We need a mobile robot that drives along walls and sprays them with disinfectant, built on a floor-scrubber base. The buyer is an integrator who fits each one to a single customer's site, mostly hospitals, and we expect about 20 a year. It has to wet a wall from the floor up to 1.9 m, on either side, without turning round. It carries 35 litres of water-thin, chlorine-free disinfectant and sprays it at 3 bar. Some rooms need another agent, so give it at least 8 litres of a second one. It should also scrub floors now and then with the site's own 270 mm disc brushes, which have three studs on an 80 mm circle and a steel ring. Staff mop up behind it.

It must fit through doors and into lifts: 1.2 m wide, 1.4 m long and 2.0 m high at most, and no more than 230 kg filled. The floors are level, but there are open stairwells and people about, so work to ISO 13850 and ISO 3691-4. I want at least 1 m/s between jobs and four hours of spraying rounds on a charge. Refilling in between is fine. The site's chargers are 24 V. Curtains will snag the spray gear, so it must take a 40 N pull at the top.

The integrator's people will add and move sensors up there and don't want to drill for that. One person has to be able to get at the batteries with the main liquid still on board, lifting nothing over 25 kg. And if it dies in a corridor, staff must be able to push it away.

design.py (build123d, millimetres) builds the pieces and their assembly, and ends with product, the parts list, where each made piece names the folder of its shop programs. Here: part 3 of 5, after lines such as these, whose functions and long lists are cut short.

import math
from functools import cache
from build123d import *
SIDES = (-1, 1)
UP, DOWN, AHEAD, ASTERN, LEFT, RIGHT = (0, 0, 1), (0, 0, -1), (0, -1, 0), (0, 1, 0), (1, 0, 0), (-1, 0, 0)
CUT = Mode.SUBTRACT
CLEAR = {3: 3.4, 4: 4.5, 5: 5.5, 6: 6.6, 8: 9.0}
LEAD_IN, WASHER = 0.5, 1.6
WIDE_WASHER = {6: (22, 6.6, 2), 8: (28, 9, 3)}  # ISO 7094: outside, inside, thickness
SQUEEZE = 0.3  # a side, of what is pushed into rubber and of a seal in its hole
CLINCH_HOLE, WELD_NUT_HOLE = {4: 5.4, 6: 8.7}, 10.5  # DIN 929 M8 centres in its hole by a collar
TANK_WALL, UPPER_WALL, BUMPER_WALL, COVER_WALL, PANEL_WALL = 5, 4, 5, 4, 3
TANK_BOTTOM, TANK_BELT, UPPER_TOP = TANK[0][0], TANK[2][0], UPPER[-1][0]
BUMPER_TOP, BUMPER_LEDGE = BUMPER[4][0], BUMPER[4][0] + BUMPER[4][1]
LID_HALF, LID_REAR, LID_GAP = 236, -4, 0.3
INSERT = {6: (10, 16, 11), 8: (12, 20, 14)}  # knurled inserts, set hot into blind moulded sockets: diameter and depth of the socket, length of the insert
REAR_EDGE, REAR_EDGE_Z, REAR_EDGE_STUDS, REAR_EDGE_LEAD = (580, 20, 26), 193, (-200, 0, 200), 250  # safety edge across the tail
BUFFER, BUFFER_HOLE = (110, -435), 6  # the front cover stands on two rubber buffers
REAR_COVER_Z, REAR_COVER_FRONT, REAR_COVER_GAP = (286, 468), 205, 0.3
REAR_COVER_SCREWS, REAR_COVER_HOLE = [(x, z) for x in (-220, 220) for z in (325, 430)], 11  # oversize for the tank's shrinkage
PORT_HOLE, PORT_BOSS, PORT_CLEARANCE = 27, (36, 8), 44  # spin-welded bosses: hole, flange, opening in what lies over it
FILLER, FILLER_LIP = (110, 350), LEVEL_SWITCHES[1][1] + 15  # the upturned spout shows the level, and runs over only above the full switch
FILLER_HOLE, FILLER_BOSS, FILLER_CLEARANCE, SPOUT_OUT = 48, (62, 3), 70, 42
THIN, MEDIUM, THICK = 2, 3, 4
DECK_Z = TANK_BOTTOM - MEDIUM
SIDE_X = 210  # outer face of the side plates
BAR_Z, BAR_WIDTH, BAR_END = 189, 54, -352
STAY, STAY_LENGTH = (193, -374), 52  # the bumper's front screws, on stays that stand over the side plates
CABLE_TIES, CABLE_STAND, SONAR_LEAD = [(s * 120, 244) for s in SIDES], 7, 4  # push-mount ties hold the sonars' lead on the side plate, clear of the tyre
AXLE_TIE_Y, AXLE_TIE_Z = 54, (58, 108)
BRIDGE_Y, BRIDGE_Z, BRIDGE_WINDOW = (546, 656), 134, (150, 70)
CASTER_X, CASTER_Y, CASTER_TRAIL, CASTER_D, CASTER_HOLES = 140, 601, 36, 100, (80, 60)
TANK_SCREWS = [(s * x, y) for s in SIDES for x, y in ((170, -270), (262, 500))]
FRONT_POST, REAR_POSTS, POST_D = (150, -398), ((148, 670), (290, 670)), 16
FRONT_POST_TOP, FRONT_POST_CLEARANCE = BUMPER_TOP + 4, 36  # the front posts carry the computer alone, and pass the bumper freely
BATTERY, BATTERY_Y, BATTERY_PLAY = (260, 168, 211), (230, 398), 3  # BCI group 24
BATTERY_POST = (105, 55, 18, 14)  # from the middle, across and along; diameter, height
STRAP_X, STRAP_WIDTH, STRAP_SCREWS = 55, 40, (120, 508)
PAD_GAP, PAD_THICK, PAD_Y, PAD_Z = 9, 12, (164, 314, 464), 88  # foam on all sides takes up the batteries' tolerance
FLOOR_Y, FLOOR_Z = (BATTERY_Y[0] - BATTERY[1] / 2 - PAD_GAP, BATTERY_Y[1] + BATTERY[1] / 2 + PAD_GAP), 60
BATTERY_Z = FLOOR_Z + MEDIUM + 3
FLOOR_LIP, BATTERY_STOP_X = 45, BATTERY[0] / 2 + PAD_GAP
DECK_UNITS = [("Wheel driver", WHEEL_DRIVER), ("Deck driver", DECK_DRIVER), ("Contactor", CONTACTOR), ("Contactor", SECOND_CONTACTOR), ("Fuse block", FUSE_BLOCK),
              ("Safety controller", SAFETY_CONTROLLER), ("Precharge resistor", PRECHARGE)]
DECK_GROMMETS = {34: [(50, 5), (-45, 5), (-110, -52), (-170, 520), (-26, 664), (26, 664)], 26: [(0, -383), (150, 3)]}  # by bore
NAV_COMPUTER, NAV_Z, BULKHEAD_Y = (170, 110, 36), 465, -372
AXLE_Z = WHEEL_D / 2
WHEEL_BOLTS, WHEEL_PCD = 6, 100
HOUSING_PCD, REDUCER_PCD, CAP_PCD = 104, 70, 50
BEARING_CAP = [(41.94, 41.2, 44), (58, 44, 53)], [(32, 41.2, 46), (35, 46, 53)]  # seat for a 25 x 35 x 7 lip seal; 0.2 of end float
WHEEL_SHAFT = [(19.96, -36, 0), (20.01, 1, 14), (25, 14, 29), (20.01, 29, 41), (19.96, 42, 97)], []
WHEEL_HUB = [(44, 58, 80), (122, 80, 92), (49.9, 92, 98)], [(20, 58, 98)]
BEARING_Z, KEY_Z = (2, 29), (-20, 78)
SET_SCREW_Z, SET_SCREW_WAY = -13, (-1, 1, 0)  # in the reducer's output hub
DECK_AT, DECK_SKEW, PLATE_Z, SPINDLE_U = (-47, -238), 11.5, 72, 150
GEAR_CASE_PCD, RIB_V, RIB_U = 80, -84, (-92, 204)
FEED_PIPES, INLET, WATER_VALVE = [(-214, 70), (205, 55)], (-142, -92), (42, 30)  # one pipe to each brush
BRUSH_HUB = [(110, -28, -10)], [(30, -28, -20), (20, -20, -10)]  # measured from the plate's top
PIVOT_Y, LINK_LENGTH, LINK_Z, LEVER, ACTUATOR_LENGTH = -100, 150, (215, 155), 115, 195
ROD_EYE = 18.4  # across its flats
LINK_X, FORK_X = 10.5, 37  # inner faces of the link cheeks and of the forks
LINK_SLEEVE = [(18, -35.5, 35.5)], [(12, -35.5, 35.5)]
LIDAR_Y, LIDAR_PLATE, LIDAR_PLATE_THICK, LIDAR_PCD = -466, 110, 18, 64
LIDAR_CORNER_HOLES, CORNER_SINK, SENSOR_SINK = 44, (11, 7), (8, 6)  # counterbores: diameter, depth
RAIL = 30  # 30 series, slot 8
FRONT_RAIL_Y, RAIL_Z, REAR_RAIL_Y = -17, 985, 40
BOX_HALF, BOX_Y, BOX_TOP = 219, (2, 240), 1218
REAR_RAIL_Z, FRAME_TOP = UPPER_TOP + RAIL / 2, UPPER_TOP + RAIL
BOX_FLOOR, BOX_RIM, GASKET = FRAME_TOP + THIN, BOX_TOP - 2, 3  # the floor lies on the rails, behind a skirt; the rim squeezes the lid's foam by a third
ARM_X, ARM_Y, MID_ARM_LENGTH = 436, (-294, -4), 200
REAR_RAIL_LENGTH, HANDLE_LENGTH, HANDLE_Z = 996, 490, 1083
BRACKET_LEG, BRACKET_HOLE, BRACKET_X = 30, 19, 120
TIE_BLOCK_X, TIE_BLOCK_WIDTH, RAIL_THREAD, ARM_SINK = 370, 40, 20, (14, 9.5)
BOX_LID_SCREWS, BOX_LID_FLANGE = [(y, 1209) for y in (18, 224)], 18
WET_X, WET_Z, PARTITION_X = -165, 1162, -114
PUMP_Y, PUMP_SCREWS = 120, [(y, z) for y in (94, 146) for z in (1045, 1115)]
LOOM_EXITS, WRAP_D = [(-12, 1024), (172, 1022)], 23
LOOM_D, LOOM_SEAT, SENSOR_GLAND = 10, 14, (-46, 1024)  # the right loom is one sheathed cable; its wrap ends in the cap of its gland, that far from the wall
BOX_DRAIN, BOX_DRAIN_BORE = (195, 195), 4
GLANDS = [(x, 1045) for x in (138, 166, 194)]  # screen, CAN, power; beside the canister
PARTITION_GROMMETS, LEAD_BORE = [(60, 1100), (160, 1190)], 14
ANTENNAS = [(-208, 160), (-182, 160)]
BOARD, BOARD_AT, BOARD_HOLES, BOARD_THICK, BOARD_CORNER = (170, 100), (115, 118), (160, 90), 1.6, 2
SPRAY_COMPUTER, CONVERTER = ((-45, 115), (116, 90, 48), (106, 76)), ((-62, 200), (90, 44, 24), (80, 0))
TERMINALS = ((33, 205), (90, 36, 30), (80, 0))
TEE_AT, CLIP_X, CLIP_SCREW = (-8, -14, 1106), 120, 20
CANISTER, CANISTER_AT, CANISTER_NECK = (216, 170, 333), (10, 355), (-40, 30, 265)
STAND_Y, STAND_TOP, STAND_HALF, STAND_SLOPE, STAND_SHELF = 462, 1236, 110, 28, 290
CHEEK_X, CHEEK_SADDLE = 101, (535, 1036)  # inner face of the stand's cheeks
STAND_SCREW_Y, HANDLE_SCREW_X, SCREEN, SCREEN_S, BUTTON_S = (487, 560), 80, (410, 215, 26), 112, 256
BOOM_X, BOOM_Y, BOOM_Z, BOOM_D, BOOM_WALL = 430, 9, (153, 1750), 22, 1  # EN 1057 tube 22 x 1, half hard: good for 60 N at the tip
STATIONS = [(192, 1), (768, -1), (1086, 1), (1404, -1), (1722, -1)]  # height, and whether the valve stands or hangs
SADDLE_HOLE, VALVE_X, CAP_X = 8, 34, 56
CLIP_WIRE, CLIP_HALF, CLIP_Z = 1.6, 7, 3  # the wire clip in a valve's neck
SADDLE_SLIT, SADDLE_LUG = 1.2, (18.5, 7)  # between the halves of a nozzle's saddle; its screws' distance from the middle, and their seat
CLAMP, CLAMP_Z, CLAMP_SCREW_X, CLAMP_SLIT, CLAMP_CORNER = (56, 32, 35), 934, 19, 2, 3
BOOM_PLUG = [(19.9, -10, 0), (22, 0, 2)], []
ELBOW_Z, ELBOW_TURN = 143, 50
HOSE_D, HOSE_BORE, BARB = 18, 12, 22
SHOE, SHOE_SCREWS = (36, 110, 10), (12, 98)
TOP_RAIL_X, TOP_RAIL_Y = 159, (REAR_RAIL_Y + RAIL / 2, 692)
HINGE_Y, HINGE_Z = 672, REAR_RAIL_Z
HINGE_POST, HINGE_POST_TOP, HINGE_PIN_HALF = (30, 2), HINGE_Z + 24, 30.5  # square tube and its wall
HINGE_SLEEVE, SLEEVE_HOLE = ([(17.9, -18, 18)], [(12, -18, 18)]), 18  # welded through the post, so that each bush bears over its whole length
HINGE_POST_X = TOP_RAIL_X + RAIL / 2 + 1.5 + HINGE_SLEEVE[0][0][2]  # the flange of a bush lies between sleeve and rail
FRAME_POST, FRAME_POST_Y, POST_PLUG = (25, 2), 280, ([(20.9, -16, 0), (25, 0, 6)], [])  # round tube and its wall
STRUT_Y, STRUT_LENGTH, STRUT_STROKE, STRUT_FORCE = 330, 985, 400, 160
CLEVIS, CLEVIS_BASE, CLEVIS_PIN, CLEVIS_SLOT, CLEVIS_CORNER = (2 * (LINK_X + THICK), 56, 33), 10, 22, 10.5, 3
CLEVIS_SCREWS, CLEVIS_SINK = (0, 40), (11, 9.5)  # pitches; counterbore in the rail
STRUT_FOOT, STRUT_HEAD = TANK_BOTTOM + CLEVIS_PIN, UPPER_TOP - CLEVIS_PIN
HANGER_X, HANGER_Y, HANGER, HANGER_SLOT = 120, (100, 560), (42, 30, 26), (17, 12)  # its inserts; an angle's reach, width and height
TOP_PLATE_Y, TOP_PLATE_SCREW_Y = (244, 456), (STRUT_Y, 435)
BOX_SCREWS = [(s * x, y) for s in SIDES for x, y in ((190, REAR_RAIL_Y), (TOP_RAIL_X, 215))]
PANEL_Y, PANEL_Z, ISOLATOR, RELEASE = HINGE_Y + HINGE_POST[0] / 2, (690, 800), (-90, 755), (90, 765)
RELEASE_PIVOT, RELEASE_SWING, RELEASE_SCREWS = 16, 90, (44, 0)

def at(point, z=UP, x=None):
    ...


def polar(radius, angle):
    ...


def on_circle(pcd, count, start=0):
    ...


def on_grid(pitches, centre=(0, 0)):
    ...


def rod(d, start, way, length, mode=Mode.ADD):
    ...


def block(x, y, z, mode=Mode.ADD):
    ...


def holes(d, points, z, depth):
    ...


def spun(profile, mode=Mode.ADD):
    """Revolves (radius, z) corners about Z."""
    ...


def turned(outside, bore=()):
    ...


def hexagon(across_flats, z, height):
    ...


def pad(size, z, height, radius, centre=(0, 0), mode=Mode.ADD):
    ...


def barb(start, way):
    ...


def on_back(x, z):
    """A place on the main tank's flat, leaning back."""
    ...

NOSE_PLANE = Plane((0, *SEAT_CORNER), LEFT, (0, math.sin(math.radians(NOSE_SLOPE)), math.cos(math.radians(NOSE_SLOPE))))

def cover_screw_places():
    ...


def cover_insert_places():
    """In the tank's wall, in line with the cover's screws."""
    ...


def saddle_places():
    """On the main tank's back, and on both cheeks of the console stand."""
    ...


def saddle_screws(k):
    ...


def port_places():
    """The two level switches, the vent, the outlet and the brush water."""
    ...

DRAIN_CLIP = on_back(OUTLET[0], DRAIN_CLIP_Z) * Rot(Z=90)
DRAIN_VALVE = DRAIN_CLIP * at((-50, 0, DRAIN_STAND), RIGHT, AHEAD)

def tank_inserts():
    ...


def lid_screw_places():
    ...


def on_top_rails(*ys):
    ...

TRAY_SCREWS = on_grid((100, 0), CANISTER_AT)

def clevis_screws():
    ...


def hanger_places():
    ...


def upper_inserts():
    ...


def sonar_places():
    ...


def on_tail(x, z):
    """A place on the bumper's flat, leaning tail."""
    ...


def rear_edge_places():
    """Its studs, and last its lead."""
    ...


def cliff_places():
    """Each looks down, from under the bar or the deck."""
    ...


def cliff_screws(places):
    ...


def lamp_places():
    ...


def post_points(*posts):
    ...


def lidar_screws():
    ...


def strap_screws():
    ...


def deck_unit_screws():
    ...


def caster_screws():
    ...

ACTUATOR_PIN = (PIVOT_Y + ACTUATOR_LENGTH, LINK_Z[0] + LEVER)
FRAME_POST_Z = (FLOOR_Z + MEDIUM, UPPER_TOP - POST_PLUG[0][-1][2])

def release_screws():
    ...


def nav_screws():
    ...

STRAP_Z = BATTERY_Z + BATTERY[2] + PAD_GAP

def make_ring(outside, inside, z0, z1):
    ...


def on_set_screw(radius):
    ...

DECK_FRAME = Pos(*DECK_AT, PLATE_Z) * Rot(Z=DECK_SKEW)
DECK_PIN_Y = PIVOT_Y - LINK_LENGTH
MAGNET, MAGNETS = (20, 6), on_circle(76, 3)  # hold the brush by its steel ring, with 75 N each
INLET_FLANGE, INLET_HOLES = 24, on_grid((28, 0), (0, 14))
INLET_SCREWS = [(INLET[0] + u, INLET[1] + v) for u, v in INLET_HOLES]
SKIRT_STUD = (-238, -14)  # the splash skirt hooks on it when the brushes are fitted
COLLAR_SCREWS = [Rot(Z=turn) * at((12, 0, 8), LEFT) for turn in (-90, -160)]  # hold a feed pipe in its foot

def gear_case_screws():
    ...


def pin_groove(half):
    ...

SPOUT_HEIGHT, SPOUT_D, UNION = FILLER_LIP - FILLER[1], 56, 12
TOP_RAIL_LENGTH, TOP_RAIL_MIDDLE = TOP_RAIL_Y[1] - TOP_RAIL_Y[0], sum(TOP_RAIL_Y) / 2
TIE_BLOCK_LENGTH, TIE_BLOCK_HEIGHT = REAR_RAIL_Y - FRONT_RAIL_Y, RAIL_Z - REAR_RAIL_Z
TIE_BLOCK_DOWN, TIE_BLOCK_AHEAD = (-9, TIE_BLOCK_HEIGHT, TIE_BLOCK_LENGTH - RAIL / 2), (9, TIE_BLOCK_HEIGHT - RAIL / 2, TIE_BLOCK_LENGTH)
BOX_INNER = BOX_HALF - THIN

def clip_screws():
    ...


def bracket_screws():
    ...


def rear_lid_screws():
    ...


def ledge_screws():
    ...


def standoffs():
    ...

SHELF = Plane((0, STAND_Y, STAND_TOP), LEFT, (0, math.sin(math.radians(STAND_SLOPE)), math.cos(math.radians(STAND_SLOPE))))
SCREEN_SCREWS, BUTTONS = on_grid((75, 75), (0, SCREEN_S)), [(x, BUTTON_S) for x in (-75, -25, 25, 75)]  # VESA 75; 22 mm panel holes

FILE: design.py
def make_canister_cap():
    """With its dip tube, its vent and the self-closing nipple of its coupling; z = 0 on the neck's rim."""
    with BuildPart() as cap:
        spun([(4, -276), (6, -276), (6, 0), (24, 0), (24, -16), (28, -16), (28, 4), (11, 4), (11, 8), (7, 8), (7, 22), (6, 23), (4, 23)])
        holes(1.5, [(18, 0)], 0, 4)
    return cap.part


CAP_BARB = Pos(Z=32) * at((0, 0, 0), (-1, 0, 1), ASTERN) * Pos(Z=16)


def make_cap_coupling():
    """Swivels on the cap's nipple, and comes off dry at a press on its thumb latch."""
    with BuildPart() as socket:
        spun([(0, 8), (13, 8), (13, 28), (9, 38), (0, 40)])
        block((11, 18), (-7, 7), (10, 20))
        rod(17, CAP_BARB.position, -CAP_BARB.z_axis.direction, 14)
        barb(CAP_BARB.position, CAP_BARB.z_axis.direction)
        holes(14.1, [(0, 0)], 8, 15.5)
        holes(8, [(0, 0)], 8, 27)
        rod(7.5, point(CAP_BARB, 0, 0, -16), CAP_BARB.z_axis.direction, 16 + BARB, CUT)
    return socket.part


PORT, PORT_PITCH = 16.66, 1.337  # G3/8
STRAINER_LENGTH, PORT_GASKET, GASKET_GAP = 74, 2, 1.7

RETURN_TEE, EXTENSION = 36, 65  # lengths between the pump and the strainer
STRAINER_Y = PUMP_Y + 32 + RETURN_TEE + EXTENSION


# Pump and relief valve lie inside the box; strainer and selector stand behind it, where a hand goes round the strainer's bowl
def make_pump():
    """The ports lie along y through the origin, the motor hangs below, the foot faces +x."""
    foot = PARTITION_X - WET_X
    with BuildPart() as pump:
        pad((66, 64), -30, 56, 14)
        rod(64, (0, 0, -30), DOWN, 108)
        block((20, foot - 10), (-16, 16), (-120, -44))
        block((foot - 12, foot), (-34, 34), (-126, -38))
        rod(8, (0, -32, 0), ASTERN, 64, CUT)
        for s in SIDES:
            rod(PORT, (0, s * 32, 0), (0, -s, 0), 13, CUT)
        for y, z in PUMP_SCREWS:
            rod(4, (foot, y - PUMP_Y, z - WET_Z), RIGHT, 10, CUT)
    return pump.part


def make_relief_valve():
    """z runs with the flow from the pump's face, x upward."""
    with BuildPart() as valve:
        rod(PORT, (0, 0, -10), UP, 10)
        rod(28, (0, 0, 0), UP, 38)
        barb((0, 0, 38), UP)
        rod(22, (0, 0, 19), LEFT, 42)
        rod(20, (0, 0, 19), RIGHT, 22)
        rod(13, (0, 0, 19), ASTERN, 18)  # push-in port of the return to the pump's inlet
        holes(8, [(0, 0)], -10, 48 + BARB)
        rod(10, (-22, 0, 19), LEFT, 10, CUT)
        rod(4, (-22, 0, 19), LEFT, 22, CUT)
    return valve.part


def make_pressure_sensor():
    with BuildPart() as sensor:
        spun([(0, -8), (5, -8), (5, 0), (10, 0), (10, 34), (6, 34), (6, 44), (0, 44)])
    return sensor.part


def make_port_extension(d, length):
    with BuildPart() as extension:
        turned([(PORT, -10, 0), (d, 0, length)])
        holes(8, [(0, 0)], -10, length + 10)
        holes(PORT, [(0, 0)], length - 13, 13)
    return extension.part


def make_return_tee():
    with BuildPart() as tee:
        add(make_port_extension(26, RETURN_TEE))
        rod(13, (0, 0, RETURN_TEE / 3), AHEAD, 22)  # push-in port of the return
        holes(8, [(0, 0)], 0, RETURN_TEE)
    return tee.part


def make_strainer():
    length = STRAINER_LENGTH
    with BuildPart() as strainer:
        rod(PORT, (0, 0, -10), UP, 10)
        rod(30, (0, 0, 0), UP, length)
        rod(42, (-4, 0, length / 2), RIGHT, 70)
        holes(8, [(0, 0)], -10, length + 10)
        holes(PORT, [(0, 0)], length - 13, 13)
        rod(34, (-8, 0, length / 2), RIGHT, 62, CUT)
        rod(7, (0, 0, length / 2), RIGHT, 10, CUT)
    return strainer.part


def make_selector_valve():
    """z = 0 on the strainer's gasket, on to which its swivel stud draws it; x upward. It stands open to the canister's barb on -y;
    the tank's push-in port points down, and half way between them both are shut."""
    with BuildPart() as valve:
        rod(PORT, (0, 0, 0), DOWN, 13)
        rod(24, (0, 0, 0), UP, 3)
        pad((34, 34), 3, 35, 6)
        rod(10, (17, 0, 20), LEFT, 5)
        block((22, 28), (-5, 5), (14, 50))
        rod(19, (-17, 0, 20), RIGHT, 18)
        barb((0, -17, 20), AHEAD)
        holes(10, [(0, 0)], -13, 39)
        rod(8, (0, 0, 20), AHEAD, 17 + BARB, CUT)
    return valve.part


def make_tee():
    with BuildPart() as tee:
        for way in (LEFT, RIGHT, AHEAD):
            rod(15, (0, 0, 0), way, 11)
            barb(Vector(way) * 11, way)
        for way in (LEFT, RIGHT, AHEAD):
            rod(8, (0, 0, 0), way, 11 + BARB, CUT)
    return tee.part


def make_hose_clamp():
    with BuildPart() as clamp:
        rod(HOSE_D + 1.6, (0, 0, -4.5), UP, 9)
        rod(7, (HOSE_D / 2 + 3, -9, 0), ASTERN, 18)
        holes(HOSE_D, [(0, 0)], -5, 10)
    return clamp.part


def make_hose_clip():
    """z = 0 on the box's front, y upward, the hose along x."""
    stand = BOX_Y[0] - TEE_AT[1]
    with BuildPart() as clip:
        block((-12, 12), (-27, 8), (0, 3))
        block((-12, 12), (-6, 6), (0, stand))
        rod(HOSE_D + 5, (-12, 0, stand), LEFT, 24)
        rod(HOSE_D, (-12, 0, stand), LEFT, 24, CUT)
        holes(CLEAR[4], [(0, -CLIP_SCREW)], 0, 3)
    return clip.part


COUPLING_LENGTH = 124


def make_coupling():
    half = [(9, 0), (14, 0), (16, 2), (16, 16), (14.5, 16), (14.5, 21), (18, 21), (19, 24), (19, 58), (17.5, 60), (15, 60), (15, COUPLING_LENGTH / 2)]
    bore = [(4, COUPLING_LENGTH - 4), (4, 4)]
    spigot = HOSE_BORE / 2 + SQUEEZE
    socket = [(spigot - 0.5, 4), (spigot + 0.5, 8), (spigot, 8), (spigot, 20), (9, 20)]
    with BuildPart() as coupling:
        mirrored = lambda points: [(r, COUPLING_LENGTH - z) for r, z in reversed(points)]
        spun(half + mirrored(half)[1:] + mirrored(socket) + bore + socket)
        with Locations(*[Rot(Z=45 + 90 * k) * Pos(37, 0, z) for k in range(4) for z in (41, COUPLING_LENGTH - 41)]):
            Sphere(20, mode=CUT)  # finger hollows in the sleeves
    return coupling.part


def make_boom():
    with BuildPart() as boom:
        rod(BOOM_D, (0, 0, BOOM_Z[0]), UP, BOOM_Z[1] - BOOM_Z[0])
        holes(BOOM_D - 2 * BOOM_WALL, [(0, 0)], *BOOM_Z)
        for z, _ in STATIONS:
            rod(SADDLE_HOLE, (0, 0, z), LEFT, BOOM_D, CUT)
    return boom.part


def make_boom_plug():
    with BuildPart() as plug:
        turned(*BOOM_PLUG)
    return plug.part


def make_boom_elbow():
    socket = BOOM_Z[0] - ELBOW_Z
    with BuildPart() as elbow:
        spun([(0, -12), (8, -12), (12, -6), (12, socket - 2), (13, socket), (13, socket + 17), (0, socket + 17)])
        rod(19, (0, 0, 0), LEFT, 22)
        with Locations(at((22, 0, 0), LEFT)):
            Cylinder(11.5, 10, align=(Align.CENTER, Align.CENTER, Align.MIN))
        barb((32, 0, 0), LEFT)
        holes(BOOM_D + 0.1, [(0, 0)], socket, 17)
        holes(14, [(0, 0)], -5, socket + 5)
        rod(8, (0, 0, 0), LEFT, 32 + BARB, CUT)
    return elbow.part


def saddle_half(way, lug):
    """The half of a nozzle's saddle on that side of x, with a lug for each screw."""
    rod(32, (0, 0, -10), UP, 20)
    block((0, way * lug), (-SADDLE_LUG[0] - 5, SADDLE_LUG[0] + 5), (-6, 6))
    block((way * SADDLE_SLIT / 2, -way * 20), (-30, 30), (-10, 10), CUT)


def make_nozzle_body():
    """The boom is the z axis, the spray leaves along +x, the valve stands on +z. Its spigot enters the boom's hole, and so sets its height and bearing."""
    with BuildPart() as body:
        saddle_half(1, 10)
        rod(18, (BOOM_D / 4, 0, 0), LEFT, CAP_X - BOOM_D / 4)
        rod(16, (CAP_X, 0, 0), LEFT, 12)
        with Locations((VALVE_X, 0, 0)):
            Cylinder(10, 16, align=(Align.CENTER, Align.CENTER, Align.MIN))
        rod(29, (VALVE_X, 0, 15), UP, 19)
        holes(BOOM_D, [(0, 0)], -10, 20)
        rod(SADDLE_HOLE - 0.2, (BOOM_D / 2 + 2, 0, 0), RIGHT, 6)
        chamfer(body.edges(Select.LAST).sort_by(Axis.X)[0], LEAD_IN)
        holes(20, [(VALVE_X, 0)], 22, 12)
        rod(5.5, (0, 0, 0), LEFT, BOOM_D, CUT)
        rod(8, (BOOM_D, 0, 0), LEFT, CAP_X + 12, CUT)
        holes(6, [(VALVE_X, 0)], 0, 22)
        for s in SIDES:
            rod(4, (0, s * SADDLE_LUG[0], 0), LEFT, 10, CUT)
    return body.part


def make_nozzle_clamp():
    with BuildPart() as clamp:
        saddle_half(-1, SADDLE_LUG[1])
        block((-23, -12), (-9, 9), (-7, 7))
        holes(BOOM_D, [(0, 0)], -10, 20)
        for s in SIDES:
            rod(CLEAR[4], (0, s * SADDLE_LUG[0], 0), RIGHT, SADDLE_LUG[1], CUT)
    return clamp.part


def make_solenoid():
    with BuildPart() as valve:
        spun([(0, -10), (10, -10), (10, 0), (11.5, 0), (11.5, 6), (13.5, 7), (13.5, 56), (15, 57), (15, 72), (7, 72), (7, 82), (0, 82)])
        block((10, 17), (-6, 6), (12, 60))
        block((-17, 20), (-9, 9), (60, 74))
        block((-7, 7), (-19, 19), (62, 74))
        for s in SIDES:
            rod(CLIP_WIRE + 0.1, (s * CLIP_HALF, -12, CLIP_Z), ASTERN, 24, CUT)
    return valve.part


def make_valve_clip():
    """Keeps the coil on its valve: two legs through the neck, and a bail that lies against the coil, on -y."""
    bend, front = 3, -16
    with BuildPart() as clip:
        with BuildLine():
            for x in (-CLIP_HALF, CLIP_HALF):
                Line((x, 12, CLIP_Z), (x, front + bend, CLIP_Z))
                TangentArc((x, front + bend, CLIP_Z), (x, front, CLIP_Z + bend), tangent=AHEAD)
            TangentArc((-CLIP_HALF, front, CLIP_Z + bend), (CLIP_HALF, front, CLIP_Z + bend), tangent=UP)
        with BuildSketch(Plane((-CLIP_HALF, 12, CLIP_Z), z_dir=AHEAD)):
            Circle(CLIP_WIRE / 2)
        sweep()
    return clip.part


def make_nozzle_cap():
    with BuildPart() as cap:
        spun([(8, 0), (13, 0), (13, 16), (10, 19), (9, 26), (4.5, 33), (0.6, 33), (0.6, 30), (3.5, 26), (3.5, 12), (8, 12)])
        with PolarLocations(14, 4):
            Box(4, 5, 14, align=(Align.CENTER, Align.CENTER, Align.MIN))
    return cap.part


def run(points, start, end, lead=BARB):
    """A hose's middle line: straight over a barb at each end, and a smooth curve through the points between."""
    first, last = Vector(points[0]), Vector(points[-1])
    start, end = Vector(start).normalized(), Vector(end).normalized()
    stops = [first + start * lead, *map(Vector, points[1:-1]), last - end * BARB]
    curve = Edge.make_spline(stops, [start, end], scale=False)
    ways = [curve.tangent_at(stop) for stop in stops]
    with BuildLine() as line:
        Line(first, stops[0])
        for k in range(len(stops) - 1):
            Spline(*stops[k:k + 2], tangents=ways[k:k + 2], tangent_scalars=(1, 1))
        Line(stops[-1], last)
    return line.wire()


def tubing(path, outside, bore):
    mouth = Plane(path @ 0, z_dir=path % 0)
    walls = [Shell.sweep(Wire.make_circle(d / 2, mouth), path) for d in (outside, bore)]
    rims = [[min(wall.edges(), key=lambda edge: (edge.center(CenterOf.MASS) - tip).length) for wall in walls] for tip in (path @ 0, path @ 1)]
    add(Solid(Shell([*walls[0].faces(), *walls[1].faces(), *[Face(Wire([outer]), [Wire([inner])]) for outer, inner in rims]])).fix())


def make_hose(points, start, end, lead=BARB):
    with BuildPart() as hose:
        tubing(run(points, start, end, lead), HOSE_D, HOSE_BORE)
    return hose.part


def make_spiral_wrap(points, start, end):
    path, gap = run(points, start, end), make_ring(WRAP_D + 7, WRAP_D - 4, -1.5, 1.5)
    turns = int(path.length / 24)
    with BuildPart() as wrap:
        tubing(path, WRAP_D + 2 * SQUEEZE, 14)
        with Locations(*[at(path @ (k / turns), path % (k / turns)) * Rot(X=12) for k in range(1, turns)]):
            add(gap, mode=CUT)
    return wrap.part


def make_junction_box():
    with BuildPart() as junction:
        pad((56, 26), 0, 20, 4)
        holes(CLEAR[6], [(0, 0)], 0, 4)
        holes(12, [(0, 0)], 4, 16)
    return junction.part


# ======== Standard parts
CAP_HEAD = {3: 5.5, 4: 7, 5: 8.5, 6: 10, 8: 13}
BUTTON_HEAD = {3: (5.7, 1.65), 4: (7.6, 2.2), 5: (9.5, 2.75), 6: (10.5, 3.3), 8: (14, 4.4)}
HEX_KEY = {3: 2.5, 4: 3, 5: 4, 6: 5, 8: 6}
HEX_HEAD = {6: (10, 4), 8: (13, 5.3)}


def shank(size, length):
    return [(0, -length), (size / 2 - 0.1 * size, -length), (size / 2, 0.1 * size - length), (size / 2, 0)]


def make_cap_screw(size, length):
    with BuildPart() as screw:
        head = CAP_HEAD[size] / 2
        spun([*shank(size, length), (head, 0), (head, 0.9 * size), (head - 0.1 * size, size), (0, size)])
        with BuildSketch(Plane.XY.offset(size)):
            RegularPolygon(HEX_KEY[size] / 2, 6, major_radius=False)
        extrude(amount=-0.55 * size, mode=CUT)
    return screw.part


def make_button_screw(size, length):
    d, height = BUTTON_HEAD[size]
    with BuildPart() as screw:
        with BuildSketch(Plane.XZ):
            with BuildLine():
                Polyline((0.22 * d, height), (0, height), *shank(size, length), (d / 2, 0), (d / 2, 0.15 * height))
                RadiusArc((d / 2, 0.15 * height), (0.22 * d, height), -0.55 * d)
            make_face()
        revolve(axis=Axis.Z)
        with BuildSketch(Plane.XY.offset(height)):
            RegularPolygon(0.3 * size, 6, major_radius=False)
        extrude(amount=-0.6 * height, mode=CUT)
    return screw.part


def make_set_screw(size, length):
    with BuildPart() as screw:
        spun([*shank(size, length), (0, 0)])
        with BuildSketch():
            RegularPolygon(size / 4, 6, major_radius=False)
        extrude(amount=-0.6 * size, mode=CUT)
    return screw.part


def make_hex_bolt(size, length):
    with BuildPart() as bolt:
        spun([*shank(size, length), (0, 0)])
        hexagon(HEX_HEAD[size][0], 0, HEX_HEAD[size][1])
    return bolt.part


def make_nut(size, across_flats, height, collar=0):
    with BuildPart() as nut:
        hexagon(across_flats, 0, height)
        if collar:
            rod(0.9 * across_flats, (0, 0, height), UP, collar)
        holes(size, [(0, 0)], 0, height + collar)
    return nut.part


def make_wide_washer(size):
    outside, inside, thickness = WIDE_WASHER[size]
    return make_ring(outside, inside, 0, thickness)


def make_weld_nut():
    """As welded, with its collar in the plate's hole."""
    with BuildPart() as nut:
        hexagon(14, 0, 5.6)
        rod(WELD_NUT_HOLE - 0.1, (0, 0, 0), DOWN, 0.9)
        holes(8, [(0, 0)], -0.9, 6.5)
    return nut.part


def make_insert(size):
    """Its knurl stands 0.2 proud, melts into the socket, and is left off."""
    d, _, length = INSERT[size]
    with BuildPart() as insert:
        turned([(d + 0.06, -length, 0)])
        holes(size, [(0, 0)], -length, length)
    return insert.part


def make_stud(size, length):
    """As pressed in, with its head flush in the sheet."""
    with BuildPart() as stud:
        spun([(0, 0), *[(r, -z) for r, z in shank(size, length)[::-1]]])
    return stud.part


def make_clinch_nut(size, shank_d, d, height):
    with BuildPart() as nut:
        spun([(size / 2, -0.9), (shank_d / 2, -0.9), (shank_d / 2, 0), (d / 2, 0), (d / 2, height), (size / 2, height)])
    return nut.part


# ======== Where the copies stand
PLACES = {}
HAND = {-1: "right", 1: "left"}


def put(piece, tag, *places):
    PLACES.setdefault(piece, []).extend((tag, place) for place in places)


def screw_on_washer(screw, tag, *places):
    put("Washer M6", tag, *places)
    put(screw, tag, *[place * Pos(Z=WASHER) for place in places])


def screw_on_wide_washer(tag, *places):
    put("Wide washer M6", tag, *places)
    put("Button screw M6x16", tag, *[place * Pos(Z=WIDE_WASHER[6][2]) for place in places])


def copies(piece, shape):
    return [place * shape for _, place in PLACES[piece]]


def tagged(piece, *tags):
    return [(f"{piece}-{n}", place) for n, (tag, place) in enumerate(PLACES[piece], 1) if not tags or tag in tags]


def ids(piece, *tags):
    return [name for name, _ in tagged(piece, *tags)]


def with_tag(*tags):
    """Without a tag, every copy that stands so far."""
    return [name for piece in PLACES for name in ids(piece, *tags)]


def on_plate(x, sign=1, thickness=THICK):
    """For a flat piece drawn in (y, z) that stands along the robot, from x outward by its thickness."""
    return at((x if sign > 0 else -x - thickness, 0, 0), LEFT, ASTERN)


FLIP = Rot(X=180)
DRIVE = {s: at((s * SIDE_X, 0, AXLE_Z), (s, 0, 0), UP) for s in SIDES}
RIB = DECK_FRAME * at((0, RIB_V + THICK, THICK), AHEAD, LEFT)
SPINDLE = {s: DECK_FRAME * Pos(s * SPINDLE_U, 0, THICK) for s in SIDES}
ISOLATOR_PLACE, RELEASE_PLACE = at((ISOLATOR[0], PANEL_Y, ISOLATOR[1]), ASTERN, LEFT), at((RELEASE[0], PANEL_Y + THIN, RELEASE[1]), ASTERN, LEFT)
# On the batteries' posts: minus and plus of the front one, minus and plus of the rear one, each turned the way its lead leaves
TERMINAL = [Pos(s * BATTERY_POST[0], BATTERY_Y[k] + SIDES[k] * BATTERY_POST[1], BATTERY_Z + BATTERY[2]) * Rot(Z=turn) for k, s, turn in ((0, -1, 180), (0, 1, 0), (1, 1, 180), (1, -1, 45))]
COVER_LENGTH, FUSE_LENGTH = 30, 56
STRUTS = {-1: "Locking strut", 1: "Gas strut"}


def place_chassis():
    put("Top deck", "chassis", Pos(Z=DECK_Z))
    put("Side plate", "chassis", *[on_plate(SIDE_X - THICK, s) for s in SIDES])
    for s, hand in HAND.items():
        put("Cable tie", hand, *[at((s * SIDE_X, *p), (s, 0, 0), ASTERN) for p in CABLE_TIES])
    put("Bumper bar", "chassis", Pos(Z=BAR_Z))
    put("Front safety edge", "chassis", Pos(Z=BAR_Z))
    for (s, hand), p in zip(HAND.items(), post_points(STAY)):
        put("Bumper stay", hand, at((*p, 0), UP, (s, 0, 0)))
        put("Clinch nut M6", f"{hand} stay", at((*p, BUMPER_TOP - BUMPER_WALL - MEDIUM), DOWN))
    put("Cliff sensor", "cliff", *cliff_places())
    for places, z in ((cliff_places()[:2], BAR_Z + THICK), (cliff_places()[2:], TANK_BOTTOM)):
        put("Screw M4x10", "cliff", *[Pos(*p, z) for p in cliff_screws(places)])
    put("Link fork", "chassis", *[on_plate(FORK_X, s) for s in SIDES])
    put("Actuator lug", "chassis", *[on_plate(LINK_X, s) for s in SIDES])
    put("Axle tie", "chassis", *[at((0, s * AXLE_TIE_Y, 0), (0, s, 0), (-s, 0, 0)) for s in SIDES])
    put("Frame post", "chassis", *[Pos(*p) for p in on_top_rails(FRAME_POST_Y)])
    put("Post plug", "chassis", *[Pos(*p, FRAME_POST_Z[1]) for p in on_top_rails(FRAME_POST_Y)])
    put("Hinge post", "chassis", *[Pos(s * HINGE_POST_X, HINGE_Y) for s in SIDES])
    put("Hinge sleeve", "chassis", *[at((s * HINGE_POST_X, HINGE_Y, HINGE_Z), (s, 0, 0)) for s in SIDES])
    put("Post cap", "chassis", *[Pos(s * HINGE_POST_X, HINGE_Y, HINGE_POST_TOP) for s in SIDES])
    for s in SIDES:
        put("Link bush", f"{HAND[s]} post", *[at((s * HINGE_POST_X + side * HINGE_SLEEVE[0][0][2], HINGE_Y, HINGE_Z), (side, 0, 0)) for side in SIDES])
        put("Star knob", f"{HAND[s]} knob", Pos(s * TOP_RAIL_X, FRAME_POST_Y, FRAME_TOP + MEDIUM))
    put("Rear panel", "chassis", at((0, PANEL_Y + THIN, 0), AHEAD, LEFT))
    put("Clinch nut M6", "panel", *[at((x, PANEL_Y, z), AHEAD) for x, z in release_screws()])
    put("Isolator", "panel", ISOLATOR_PLACE)
    put("Button ring nut", "panel", ISOLATOR_PLACE * Pos(Z=THIN))
    put("Release base", "panel", RELEASE_PLACE)
    put("Release lever", "release lever", RELEASE_PLACE)
    put("Screw M6x12", "panel", *[RELEASE_PLACE * Pos(*p, 4) for p in on_grid(RELEASE_SCREWS)])
    put("Clinch nut M4", "deck nuts", *[at((*p, DECK_Z), DOWN) for p in deck_unit_screws()])
    put("Clinch nut M6", "deck nuts", *[at((*p, DECK_Z), DOWN) for p in lidar_screws() + strap_screws()])
    for piece in ("Battery floor", "Caster bridge", "Lidar hood"):
        put(piece, "chassis", Pos())
    for s in SIDES:
        foot = Pos(s * CASTER_X, CASTER_Y, 0)
        put("Caster plate", HAND[s], foot)
        put("Caster fork", f"{HAND[s]} caster fork", foot)
        put("Caster wheel", f"{HAND[s]} caster wheel", foot * at((0, CASTER_TRAIL, CASTER_D / 2), LEFT))
    put("Bolt M8x20", "casters", *[at((*p, BRIDGE_Z - 4), DOWN) for p in caster_screws()])
    put("Lock nut M8", "casters", *[Pos(*p, BRIDGE_Z + THICK) for p in caster_screws()])
    for bore, points in DECK_GROMMETS.items():
        put(f"Deck grommet {bore}", "chassis", *[Pos(*p, TANK_BOTTOM) for p in points])
    put("Battery mat", "mat", Pos(0, sum(BATTERY_Y) / 2, FLOOR_Z + MEDIUM))
    put("Battery", "front", Pos(0, BATTERY_Y[0], BATTERY_Z))
    put("Battery", "rear", Pos(0, BATTERY_Y[1], BATTERY_Z) * Rot(Z=180))
    put("Terminal cover", "batteries", *TERMINAL[:3])
    put("Terminal fuse", "batteries", TERMINAL[3])
    for s in SIDES:
        put("Battery strap", HAND[s], Pos(X=s * STRAP_X))
        put("Battery pad", HAND[s], *[Pos(s * STRAP_X, y, STRAP_Z) for y in PAD_Y])
        put("Battery stop", "chassis", on_plate(BATTERY_STOP_X, s))
        put("Battery pad", f"{HAND[s]} stop", *[at((s * BATTERY_STOP_X, y, PAD_Z), (s, 0, 0), ASTERN) for y in BATTERY_Y])
        put("Battery pad", "floor", at((0, FLOOR_Y[s > 0], PAD_Z), (0, s, 0), LEFT))
    put("Screw M6x12", "straps", *[Pos(*p, TANK_BOTTOM + MEDIUM) for p in strap_screws()])
    for piece, unit in DECK_UNITS:
        put(piece, "units", Pos(*unit[0], TANK_BOTTOM))
    put("Screw M4x10", "units", *[Pos(*p, TANK_BOTTOM + 3) for p in deck_unit_screws()])


def put_clevis(tag, place):
    pivot = place * at((0, 0, CLEVIS_PIN), RIGHT, DOWN)
    put("Strut clevis", tag, place)
    put("Actuator pin", tag, pivot)
    put("E-clip", tag, pivot * Pos(Z=pin_groove(LINK_X)[0] + 0.03))


def place_struts():
    for s, strut in STRUTS.items():
        hand, x = HAND[s], s * TOP_RAIL_X
        put_clevis(f"{hand} foot", at((x, STRUT_Y, TANK_BOTTOM), UP, (s, 0, 0)))
        put(f"{strut} rod", f"{hand} strut rod", Pos(x, STRUT_Y, STRUT_FOOT))
        put(f"{strut} case", f"{hand} strut case", Pos(x, STRUT_Y, STRUT_HEAD) * FLIP)
    put("Screw M6x12", "strut feet", *[at((*p, DECK_Z), DOWN) for p in clevis_screws()])


def place_drives():
    for s, axle in DRIVE.items():
        hand, wheel = HAND[s], f"{HAND[s]} wheel"
        for piece in ("Axle housing", "Bearing cap", "Shaft seal", "Reducer case", "Motor stator", "Motor brake", "Motor encoder"):
            put(piece, hand, axle)
        for piece in ("Wheel shaft", "Seal sleeve", "Wheel hub", "Rim", "Tyre", "Reducer carrier"):
            put(piece, wheel, axle)
        put("Motor rotor", f"{hand} rotor", axle)
        for z, where in zip(BEARING_Z, ("inboard", "outboard")):
            put("Bearing outer ring", f"{hand} {where}", axle * Pos(Z=z))
            put("Bearing inner ring", wheel, axle * Pos(Z=z))
        put("Key 6x25", wheel, *[axle * Pos(Z=z) for z in KEY_Z])
        put("Set screw M5x6", wheel, axle * at(on_set_screw(WHEEL_SHAFT[0][0][0] / 2 + 6), SET_SCREW_WAY))
        put("Screw M6x25", hand, *[axle * Pos(*p, 10) for p in on_circle(REDUCER_PCD, 4)])
        put("Screw M4x16", hand, *[axle * Pos(*p, BEARING_CAP[0][-1][2]) for p in on_circle(CAP_PCD, 4, 45)])
        put("Screw M8x25", hand, *[axle * Pos(*p, 10) for p in on_circle(HOUSING_PCD, 4, 45)])
        put("Weld nut M8", hand, *[axle * Pos(*p, -THICK) * FLIP for p in on_circle(HOUSING_PCD, 4, 45)])
        end = WHEEL_HUB[0][-1][2]
        put("Hub washer", wheel, axle * Pos(Z=end))
        put("Lock washer M8", wheel, axle * Pos(Z=end + 3))
        put("Bolt M8x20", wheel, axle * Pos(Z=end + 5.5))
        put("Bolt M8x16", wheel, *[axle * Pos(*p, WHEEL_HUB[0][1][2] + 5) for p in on_circle(WHEEL_PCD, WHEEL_BOLTS)])


def place_deck():
    put("Deck plate", "deck", DECK_FRAME)
    put("Deck rib", "deck", RIB)
    put("Water valve", "deck", RIB * Pos(*WATER_VALVE, THICK))
    put("Deck hanger", "deck", *[on_plate(FORK_X, s) for s in SIDES])
    pipes = [DECK_FRAME * Pos(*p, THICK) * Rot(Z=turn) for p, turn in zip(FEED_PIPES, (0, 180))]
    put("Feed pipe", "deck", *pipes)
    put("Inlet elbow", "deck", DECK_FRAME * Pos(*INLET, THICK))
    put("Bolt M6x40", "deck", *[DECK_FRAME * Pos(*p, THICK + INLET_FLANGE) for p in INLET_SCREWS])
    put("Screw M4x6", "deck", *[pipe * place for pipe in pipes for place in COLLAR_SCREWS])
    put("Skirt stud", "deck", DECK_FRAME * Pos(*SKIRT_STUD, THICK) * FLIP)
    put("Lock nut M6", "deck", *[DECK_FRAME * Pos(*p) * FLIP for p in INLET_SCREWS])
    put("Thin nut M12", "deck", *[DECK_FRAME * Pos(*p) * FLIP for p in FEED_PIPES], RIB * Pos(*WATER_VALVE) * FLIP)
    put("Button screw M6x12", "deck", *[DECK_FRAME * Pos(*p) * FLIP for p in gear_case_screws()])
    for s, spindle in SPINDLE.items():
        put("Brush gear case", "deck", spindle)
        put("Brush motor", "deck", spindle)
        brush, seat = f"{HAND[s]} brush", BRUSH_HUB[1][0][2]
        put("Brush spindle", brush, spindle)
        put("Brush hub", brush, spindle)
        put("Magnet", brush, *[spindle * Pos(*p, BRUSH_HUB[0][0][1] + 0.2) for p in MAGNETS])
        put("Brush washer", brush, spindle * Pos(Z=seat) * FLIP)
        put("Lock washer M6", brush, spindle * Pos(Z=seat - 2) * FLIP)
        put("Button screw M6x16", brush, spindle * Pos(Z=seat - 3.8) * FLIP)
    for body, cheek, z in (("crank", "Crank cheek", LINK_Z[0]), ("link", "Link cheek", LINK_Z[1])):
        put(cheek, body, *[on_plate(LINK_X, s) * Pos(PIVOT_Y, z) for s in SIDES])
        for y, holder in ((PIVOT_Y, "chassis pins"), (DECK_PIN_Y, "deck")):
            pivot = at((0, y, z), RIGHT, UP)
            put("Link sleeve", body, pivot)
            put("Link bush", body, *[at((s * LINK_SLEEVE[0][0][2], y, z), (s, 0, 0)) for s in SIDES])
            put("Link pin", holder, pivot)
            put("E-clip", holder, pivot * Pos(Z=pin_groove(FORK_X)[0] + 0.03))
    for y, holder in ((PIVOT_Y, "crank"), (ACTUATOR_PIN[0], "lug pin")):
        pivot = at((0, y, ACTUATOR_PIN[1]), RIGHT, DOWN)
        put("Actuator pin", holder, pivot)
        put("E-clip", holder, pivot * Pos(Z=pin_groove(LINK_X)[0] + 0.03))
    put("Actuator case", "actuator", Pos(0, *ACTUATOR_PIN))
    put("Actuator rod", "actuator rod", Pos(0, PIVOT_Y, ACTUATOR_PIN[1]))
    put("Eye bush", "actuator", at((0, *ACTUATOR_PIN), LEFT))
    put("Float bush", "rod eye", *[at((s * (ROD_EYE / 2 + 0.1), PIVOT_Y, ACTUATOR_PIN[1]), (s, 0, 0)) for s in SIDES])


def ports():
    return [place * Pos(Z=PORT_BOSS[1]) for place in port_places()]


def put_saddle(tag, k):
    put("Cable saddle", tag, saddle_places()[k])
    put("Button screw M6x12", tag, *[place * Pos(Z=THIN) for place in saddle_screws(k)])


def place_body():
    for piece in ("Main tank", "Bumper", "Front cover", "Rear cover", "Computer bracket"):
        put(piece, "body", Pos())
    put("Buffer", "bumper", *[Pos(*p, BUMPER_TOP) for p in post_points(BUFFER)])
    put("Front post", "posts", *[Pos(*p, TANK_BOTTOM) for p in post_points(FRONT_POST)])
    put("Rear post", "posts", *[Pos(*p, TANK_BOTTOM) for p in post_points(*REAR_POSTS)])
    put("Button screw M6x12", "posts", *[at((*p, DECK_Z), DOWN) for p in post_points(FRONT_POST)])
    screw_on_washer("Button screw M6x12", "posts", *[at((*p, DECK_Z), DOWN) for p in post_points(*REAR_POSTS)])
    fixings = [Pos(*p, BUMPER_TOP) for p in post_points(STAY)] + [Pos(*p, BUMPER_LEDGE) for p in post_points(*REAR_POSTS)]
    put("Bumper spacer", "bumper", *[place * Pos(Z=-BUMPER_WALL) for place in fixings])
    screw_on_wide_washer("bumper", *fixings)
    put("Rear safety edge", "rear edge", on_tail(0, REAR_EDGE_Z))
    for piece, depth in (("Washer M6", BUMPER_WALL), ("Lock nut M6", BUMPER_WALL + WASHER)):
        put(piece, "rear edge", *[place * Pos(Z=-depth) * FLIP for place in rear_edge_places()[:-1]])
    for piece in ("Sonar", "Sonar grommet"):
        put(piece, "bumper", *sonar_places())
    for piece in ("Marker lamp", "Lamp grommet"):
        put(piece, "bumper", *lamp_places())
    for size, places in tank_inserts().items():
        put(f"Insert M{size}", "main tank", *places)
    for piece, z in (("Spacer ring M8", TANK_BOTTOM), ("Wide washer M8", DECK_Z), ("Bolt M8x20", DECK_Z - WIDE_WASHER[8][2])):
        put(piece, "main tank", *[at((*p, z), DOWN) for p in TANK_SCREWS])
    put_saddle("tank saddle", 0)
    screw_on_wide_washer("rear cover", *[on_back(*p) * Pos(Z=REAR_COVER_GAP + PANEL_WALL) for p in REAR_COVER_SCREWS])
    screw_on_washer("Button screw M6x12", "front cover", *cover_screw_places())
    put("Cover spacer", "front cover", *cover_insert_places())
    put("Port boss", "ports", *port_places())
    for piece, place in zip(("Level switch", "Level switch", "Tank vent", "Tank outlet", "Brush outlet"), ports()):
        put(piece, "ports", place)
    put_hose("Drain hose")
    put("Tank valve", "drain", DRAIN_VALVE)
    put("Drain clip", "drain", DRAIN_CLIP)
    put("Button screw M6x12", "drain", DRAIN_CLIP * Pos(0, -CLIP_SCREW, 3))
    put("Filler boss", "ports", on_back(*FILLER))
    put("Filler neck", "ports", on_back(*FILLER))
    put("Filler cap", "ports", on_back(*FILLER) * at((0, -SPOUT_HEIGHT, SPOUT_OUT), AHEAD, LEFT))
    put("Button screw M6x12", "bracket", *[Pos(*p, FRONT_POST_TOP + THIN) for p in post_points(FRONT_POST)])
    put("Navigation computer", "bracket", at((0, BULKHEAD_Y, NAV_Z), AHEAD, LEFT))
    put("Clinch nut M4", "bracket", *[at((x, BULKHEAD_Y + THIN, z), ASTERN) for x, z in nav_screws()])
    put("Screw M4x8", "bracket", *[at((x, BULKHEAD_Y - 3, z), AHEAD) for x, z in nav_screws()])
    lidar = Pos(0, LIDAR_Y, TANK_BOTTOM)
    put("Lidar plate", "lidar", lidar)
    for piece in ("Lidar base", "Lidar window", "Lidar cap"):
        put(piece, "lidar", lidar * Pos(Z=LIDAR_PLATE_THICK))
    put("Screw M4x20", "lidar", *[lidar * Pos(*p, SENSOR_SINK[1]) * FLIP for p in on_circle(LIDAR_PCD, 4)])
    put("Screw M6x20", "lidar", *[Pos(*p, TANK_BOTTOM + LIDAR_PLATE_THICK - CORNER_SINK[1]) for p in lidar_screws()])


def slot_screw(tag, rail, place, grip, screw="Screw M6x12"):
    """A screw and its slot nut; place lies on the rail's face, with x along the slot."""
    put(screw, tag, place * Pos(Z=grip))
    put("Slot nut", rail, place)


def rail_screws(tag, points, sheet):
    """Through a sheet that lies on the top rails and the rear rail; a washer keeps the screw off the slot's floor."""
    for x, y in points:
        rear, washer = y == REAR_RAIL_Y, WASHER * (sheet < THICK)
        place = at((x, y, FRAME_TOP), UP, LEFT if rear else AHEAD)
        slot_screw(tag, f"{HAND[math.copysign(1, x)]} {'end' if rear else 'top rail'}", place, sheet + washer)
        if washer:
            put("Washer M6", tag, place * Pos(Z=sheet))

def place_top():
    for piece in ("Upper tank", "Tank lid"):
        put(piece, "upper tank", Pos())
    put("Seam strip", "upper tank", NOSE_PLANE.location)
    put("Insert M6", "upper tank", *upper_inserts()[6])
    screw_on_washer("Button screw M6x12", "tank lid", *[p * Pos(Z=LID_GAP + PANEL_WALL) for p in lid_screw_places()])
    put("Rear rail", "frame", at((0, REAR_RAIL_Y, REAR_RAIL_Z), RIGHT, UP))
    for s in SIDES:
        x, rail = s * TOP_RAIL_X, f"{HAND[s]} top rail"
        put("Top rail", rail, at((x, TOP_RAIL_MIDDLE, REAR_RAIL_Z), ASTERN, LEFT))
        pivot = at((x + s * (HINGE_PIN_HALF + THICK - RAIL / 2), HINGE_Y, HINGE_Z), (-s, 0, 0), DOWN)
        put("Hinge pin", "hinge", pivot)
        put("E-clip", "hinge", pivot * Pos(Z=pin_groove(HINGE_PIN_HALF)[0] + 0.03))
        put("Rail cap", rail, at((x, TOP_RAIL_Y[1], REAR_RAIL_Z), ASTERN, UP))
        put("Screw M8x35", "top rails", at((x, REAR_RAIL_Y - RAIL / 2 + ARM_SINK[1], REAR_RAIL_Z), AHEAD))
        put_clevis(f"{HAND[s]} head", at((x, STRUT_Y, UPPER_TOP), DOWN, (s, 0, 0)))
        for y in HANGER_Y:
            face = at((x - s * RAIL / 2, y, REAR_RAIL_Z), (-s, 0, 0), AHEAD)
            slot_screw("hangers", rail, face, THIN + WASHER)
            put("Washer M6", "hangers", face * Pos(Z=THIN))
    put("Screw M6x30", "strut heads", *[Pos(*p, FRAME_TOP - CLEVIS_SINK[1]) for p in clevis_screws()])
    for piece in ("Tank hanger", "Spacer ring M6"):
        put(piece, "hangers", *hanger_places())
    screw_on_wide_washer("hangers", *[place * Pos(Z=THIN) for place in hanger_places()])
    put("Top plate", "top plate", Pos(Z=FRAME_TOP))
    put("Clinch nut M6", "top plate", *[at((*p, FRAME_TOP), DOWN) for p in TRAY_SCREWS])
    rail_screws("top plate", on_top_rails(*TOP_PLATE_SCREW_Y), MEDIUM)


def place_frame():
    front_face, top = FRONT_RAIL_Y - RAIL / 2, RAIL_Z + RAIL / 2
    put("Front rail", "frame", at((0, FRONT_RAIL_Y, RAIL_Z), LEFT, ASTERN))
    put("Middle arm", "frame", at((0, front_face - MID_ARM_LENGTH / 2, RAIL_Z), ASTERN, LEFT))
    for s in SIDES:
        hand = HAND[s]
        put("Side arm", hand, at((s * ARM_X, sum(ARM_Y) / 2, RAIL_Z), ASTERN, (0, 0, -s)))
        put("Screw M8x35", "arms", at((s * (ARM_X + RAIL / 2 - ARM_SINK[1]), FRONT_RAIL_Y, RAIL_Z), (s, 0, 0)))
        tie = at((s * TIE_BLOCK_X, FRONT_RAIL_Y + RAIL / 2, FRAME_TOP), ASTERN, RIGHT)
        put("Tie block", "ties", tie)
        put("Washer M6", "ties", tie * at(TIE_BLOCK_DOWN, ASTERN))
        slot_screw("ties", f"{hand} end", tie * at(TIE_BLOCK_DOWN, ASTERN, LEFT) * Pos(Z=-TIE_BLOCK_HEIGHT), TIE_BLOCK_HEIGHT + WASHER, "Screw M6x35")
        slot_screw("ties", "front rail", tie * at(TIE_BLOCK_AHEAD, UP, LEFT) * Pos(Z=-TIE_BLOCK_LENGTH), TIE_BLOCK_LENGTH, "Screw M6x65")
        put("Rail cap", "rear rail", at((s * REAR_RAIL_LENGTH / 2, REAR_RAIL_Y, REAR_RAIL_Z), (s, 0, 0), UP))
        for x, way, arm in ((ARM_X - RAIL / 2, -s, f"{hand} arm"), (RAIL / 2, s, "middle arm")):
            corner = Vector(s * x, front_face, RAIL_Z)
            put("Corner bracket", "arms", at(corner, AHEAD, (way, 0, 0)))
            slot_screw("brackets on rail", "front rail", at(corner + Vector(way * BRACKET_HOLE, 0, 0), AHEAD, LEFT), 4)
            slot_screw("brackets on arms", arm, at(corner + Vector(0, -BRACKET_HOLE, 0), (way, 0, 0), AHEAD), 4)
        put("Corner bracket", "box", at((s * BRACKET_X, BOX_Y[0], top), UP, AHEAD))
        slot_screw("box brackets", "front rail", at((s * BRACKET_X, FRONT_RAIL_Y, top), UP, LEFT), 4)
        shoe = Pos(s * ARM_X, ARM_Y[0] - 3, top)
        put("Sensor shoe", "shoes", shoe)
        for y in SHOE_SCREWS:
            sensor = s < 0 and y == SHOE_SCREWS[1]
            slot_screw("shoes", f"{hand} arm", shoe * at((0, y, 0), UP, AHEAD), SHOE[2] + (3 if sensor else WASHER), "Button screw M6x20")
            put("Wall sensor" if sensor else "Washer M6", "shoes", shoe * (Pos(Z=SHOE[2]) if sensor else Pos(0, y, SHOE[2])))
    put("Screw M6x12", "box front", *[at((x, BOX_Y[0] - 4, z), AHEAD) for x, z in bracket_screws()])
    for place in JUNCTION.values():
        put("Junction box", "junctions", place)
        slot_screw("junctions", "front rail", place, 4)


JUNCTION = {-1: at((-355, FRONT_RAIL_Y - RAIL / 2, RAIL_Z), AHEAD, LEFT), 1: at((388, FRONT_RAIL_Y, RAIL_Z + RAIL / 2), UP, LEFT)}


def station(s, z, way):
    return at((s * BOOM_X, BOOM_Y, z), (0, 0, way), (s, 0, 0))


def elbow_place(s):
    x, y = polar(1, -ELBOW_TURN)
    return at((s * BOOM_X, BOOM_Y, ELBOW_Z), UP, (-s * x, y, 0))


def place_booms():
    for s in SIDES:
        hand, foot = HAND[s], station(s, 0, 1)
        put("Boom", hand, foot)
        put("Boom plug", hand, foot * Pos(Z=BOOM_Z[1]))
        put("Boom elbow", hand, elbow_place(s))
        put("Boom clamp", hand, foot * Pos(Z=CLAMP_Z))
        for dx in (-CLAMP_SCREW_X, CLAMP_SCREW_X):
            slot_screw("booms", f"{hand} end", at((s * BOOM_X + dx, REAR_RAIL_Y - RAIL / 2, REAR_RAIL_Z), AHEAD, LEFT), CLAMP[1], "Screw M6x40")
        for z, way in STATIONS:
            place = station(s, z, way)
            put("Nozzle body", hand, place)
            put("Nozzle clamp", hand, place)
            put("Screw M4x16", f"{hand} nozzles", *[place * at((-SADDLE_LUG[1], side * SADDLE_LUG[0], 0), RIGHT) for side in SIDES])
            put("Nozzle valve", hand, place * Pos(VALVE_X, 0, 34))
            put("Valve clip", hand, at(point(place, VALVE_X, 0, 34), (0, 0, way), (way, 0, 0)))
            put("Green nozzle cap" if s < 0 and z == STATIONS[0][0] else "Nozzle cap", hand, place * at((CAP_X, 0, 0), LEFT, UP))
    put("Tape", "tape", *[Pos(s * BOOM_X, BOOM_Y, z) for s, z in ((-1, 1632), (-1, 1352), (-1, 1326), (-1, 716), (1, 1570), (1, 1348), (1, 1324))])


def place_box():
    for piece in ("Box wrap", "Box lid"):
        put(piece, "box", Pos())
    put("Box floor", "box", Pos(Z=FRAME_TOP))
    put("Corner seal", "box", *[Pos(s * BOX_INNER, BOX_Y[0] + THIN, BOX_FLOOR) * Rot(Z=90 * (s > 0)) for s in SIDES])
    put("Lid gasket", "box lid", Pos(Z=BOX_TOP - GASKET))
    put("Lead grommet", "box", *[at((PARTITION_X + THIN, y, z), LEFT) for y, z in PARTITION_GROMMETS])
    put("Box back", "box", at((0, BOX_Y[1], 0), AHEAD, LEFT))
    put("Box partition", "box", at((PARTITION_X, 0, 0), LEFT, ASTERN))
    put("Clinch nut M6", "box", *[at((x, BOX_Y[0] + THIN, z), ASTERN) for x, z in bracket_screws()])
    put("Clinch nut M4", "box", *[at((x, BOX_Y[0] + THIN, z), ASTERN) for x, z in clip_screws()])
    for s in SIDES:
        for y, z in BOX_LID_SCREWS:
            wall = at((s * BOX_HALF, y, z), (s, 0, 0))
            put("Clinch nut M4", "box", wall)  # pressed in from outside, so that it spaces the lid's flange off the wall
            put("Button screw M4x10", "box lid", wall * Pos(Z=2 + THIN))
    for x, z in rear_lid_screws():
        wall = at((x, BOX_Y[1], z), ASTERN)
        put("Clinch nut M4", "back", wall)
        put("Button screw M4x10", "box lid", wall * Pos(Z=2 + THIN))
    put("Lid ledge", "box", Pos(Z=BOX_RIM - MEDIUM))
    for piece, tag, z in (("Clinch nut M4", "ledge", BOX_RIM), ("Sealing washer", "box lid", BOX_TOP + THIN), ("Button screw M4x10", "box lid", BOX_TOP + THIN + 0.8)):
        put(piece, tag, *[Pos(*p, z) for p in ledge_screws()])
    put("Standoff", "box", *[Pos(*p, FRAME_TOP) for p in standoffs()])
    rail_screws("box", BOX_SCREWS, THIN)
    shelf = FRAME_TOP + 8
    put("Valve board", "box", Pos(*BOARD_AT, shelf))
    put("Spray computer", "box", Pos(*SPRAY_COMPUTER[0], shelf))
    put("Converter", "box", Pos(*CONVERTER[0], shelf))
    put("Terminal block", "box", Pos(*TERMINALS[0], shelf))
    put("Screw M3x8", "box", *[Pos(*p, shelf + (BOARD_THICK if k < 4 else 3)) for k, p in enumerate(standoffs())])
    put("Grommet", "box", *[at((x, BOX_Y[0], z), AHEAD) for x, z in (LOOM_EXITS[1], (WET_X, WET_Z))])
    for gland, (x, z) in (("Loom gland", LOOM_EXITS[0]), ("Sensor gland", SENSOR_GLAND)):
        put(gland, "box", at((x, BOX_Y[0], z), AHEAD))
        put(f"{gland} nut", "box", at((x, BOX_Y[0] + THIN, z), ASTERN))
    put("Loom grommet", "back", at((WET_X, BOX_Y[1], WET_Z), ASTERN))
    put("Drain grommet", "box", at((*BOX_DRAIN, BOX_FLOOR)))
    put("Gland", "box", *[at((x, BOX_Y[1], z), ASTERN) for x, z in GLANDS])
    put("Gland nut", "box", *[at((x, BOX_Y[1] - THIN, z), AHEAD) for x, z in GLANDS])
    put("Antenna", "box lid", *[Pos(*p, BOX_TOP + THIN) for p in ANTENNAS])
    put("Nut M6", "box lid", *[at((*p, BOX_TOP), DOWN, ASTERN) for p in ANTENNAS])
    put("Pump", "box", Pos(WET_X, PUMP_Y, WET_Z))
    put("Screw M4x8", "pump", *[at((PARTITION_X + THIN, y, z), LEFT) for y, z in PUMP_SCREWS])
    put("Relief valve", "box", RELIEF)
    put("Pressure sensor", "box", RELIEF * at((-22, 0, 19), RIGHT))
    put("Return tee", "box", RETURN)
    put("Port extension", "box", RETURN * Pos(Z=RETURN_TEE))
    put("Strainer", "box", at((WET_X, STRAINER_Y, WET_Z), ASTERN, UP))
    put("Selector valve", "box", SELECTOR)
    put("Port gasket", "box", SELECTOR * Pos(Z=-PORT_GASKET))
    put("Tee", "box", Pos(*TEE_AT))
    put("Hose clip", "box", *[at((s * CLIP_X, BOX_Y[0], TEE_AT[2]), AHEAD, LEFT) for s in SIDES])
    put("Button screw M4x10", "clips", *[at((x, BOX_Y[0] - 3, z), AHEAD) for x, z in clip_screws()])
    put("Canister tray", "canister", Pos(*CANISTER_AT, TRAY_Z))
    put("Button screw M6x12", "canister", *[Pos(*p, TRAY_Z + THIN) for p in TRAY_SCREWS])
    put("Canister", "canister", Pos(*CANISTER_AT, TRAY_Z + THIN))
    for piece in ("Canister cap", "Cap coupling"):
        put(piece, "canister", NECK)
    put("Console stand", "console", Pos())
    rail_screws("console foot", on_top_rails(*STAND_SCREW_Y), THICK)
    for k, s in enumerate(SIDES, 1):
        put("Stand cheek", HAND[s], on_plate(CHEEK_X, s, MEDIUM))
        put("Clinch nut M6", f"{HAND[s]} cheek", *[place * Pos(Z=-MEDIUM) * FLIP for place in saddle_screws(k)])
        put_saddle("cheek saddles", k)
    handle_y = STAND_Y + (THICK + RAIL) / 2
    put("Handle rail", "console", at((0, handle_y, HANDLE_Z), LEFT, ASTERN))
    for s in SIDES:
        slot_screw("handle", "handle", at((s * HANDLE_SCREW_X, STAND_Y + THICK / 2, HANDLE_Z), AHEAD, LEFT), THICK)
        put("Rail cap", "handle", at((s * HANDLE_LENGTH / 2, handle_y, HANDLE_Z), (s, 0, 0), UP))
    face = SHELF.location * Pos(Z=THICK / 2)
    put("Screen", "console", face * Pos(Y=SCREEN_S))
    put("Button screw M4x10", "console", *[face * Pos(*p, -THICK) * FLIP for p in SCREEN_SCREWS])
    for piece, point in zip(("Stop button", "Reset button", "Key switch", "Charge socket"), BUTTONS):
        put(piece, "console", face * Pos(*point))
        put("Button ring nut", "console", face * Pos(*point, -THICK) * FLIP)


RELIEF, RETURN = at((WET_X, PUMP_Y - 32, WET_Z), AHEAD, UP), at((WET_X, PUMP_Y + 32, WET_Z), ASTERN, UP)
SELECTOR = at((WET_X, STRAINER_Y + STRAINER_LENGTH + GASKET_GAP, WET_Z), ASTERN, UP) * Rot(Z=-30)
TRAY_Z = FRAME_TOP + MEDIUM
NECK = Pos(CANISTER_AT[0] + CANISTER_NECK[0], CANISTER_AT[1] + CANISTER_NECK[1], TRAY_Z + THIN + CANISTER_NECK[2] + 22)
COUPLING = at((-346, -288, 548), (18, -28, -118))


def point(place, *local):
    return tuple((place * Pos(*local)).position)


def heading(place, *local):
    return tuple(Vector(point(place, *local)) - place.position)
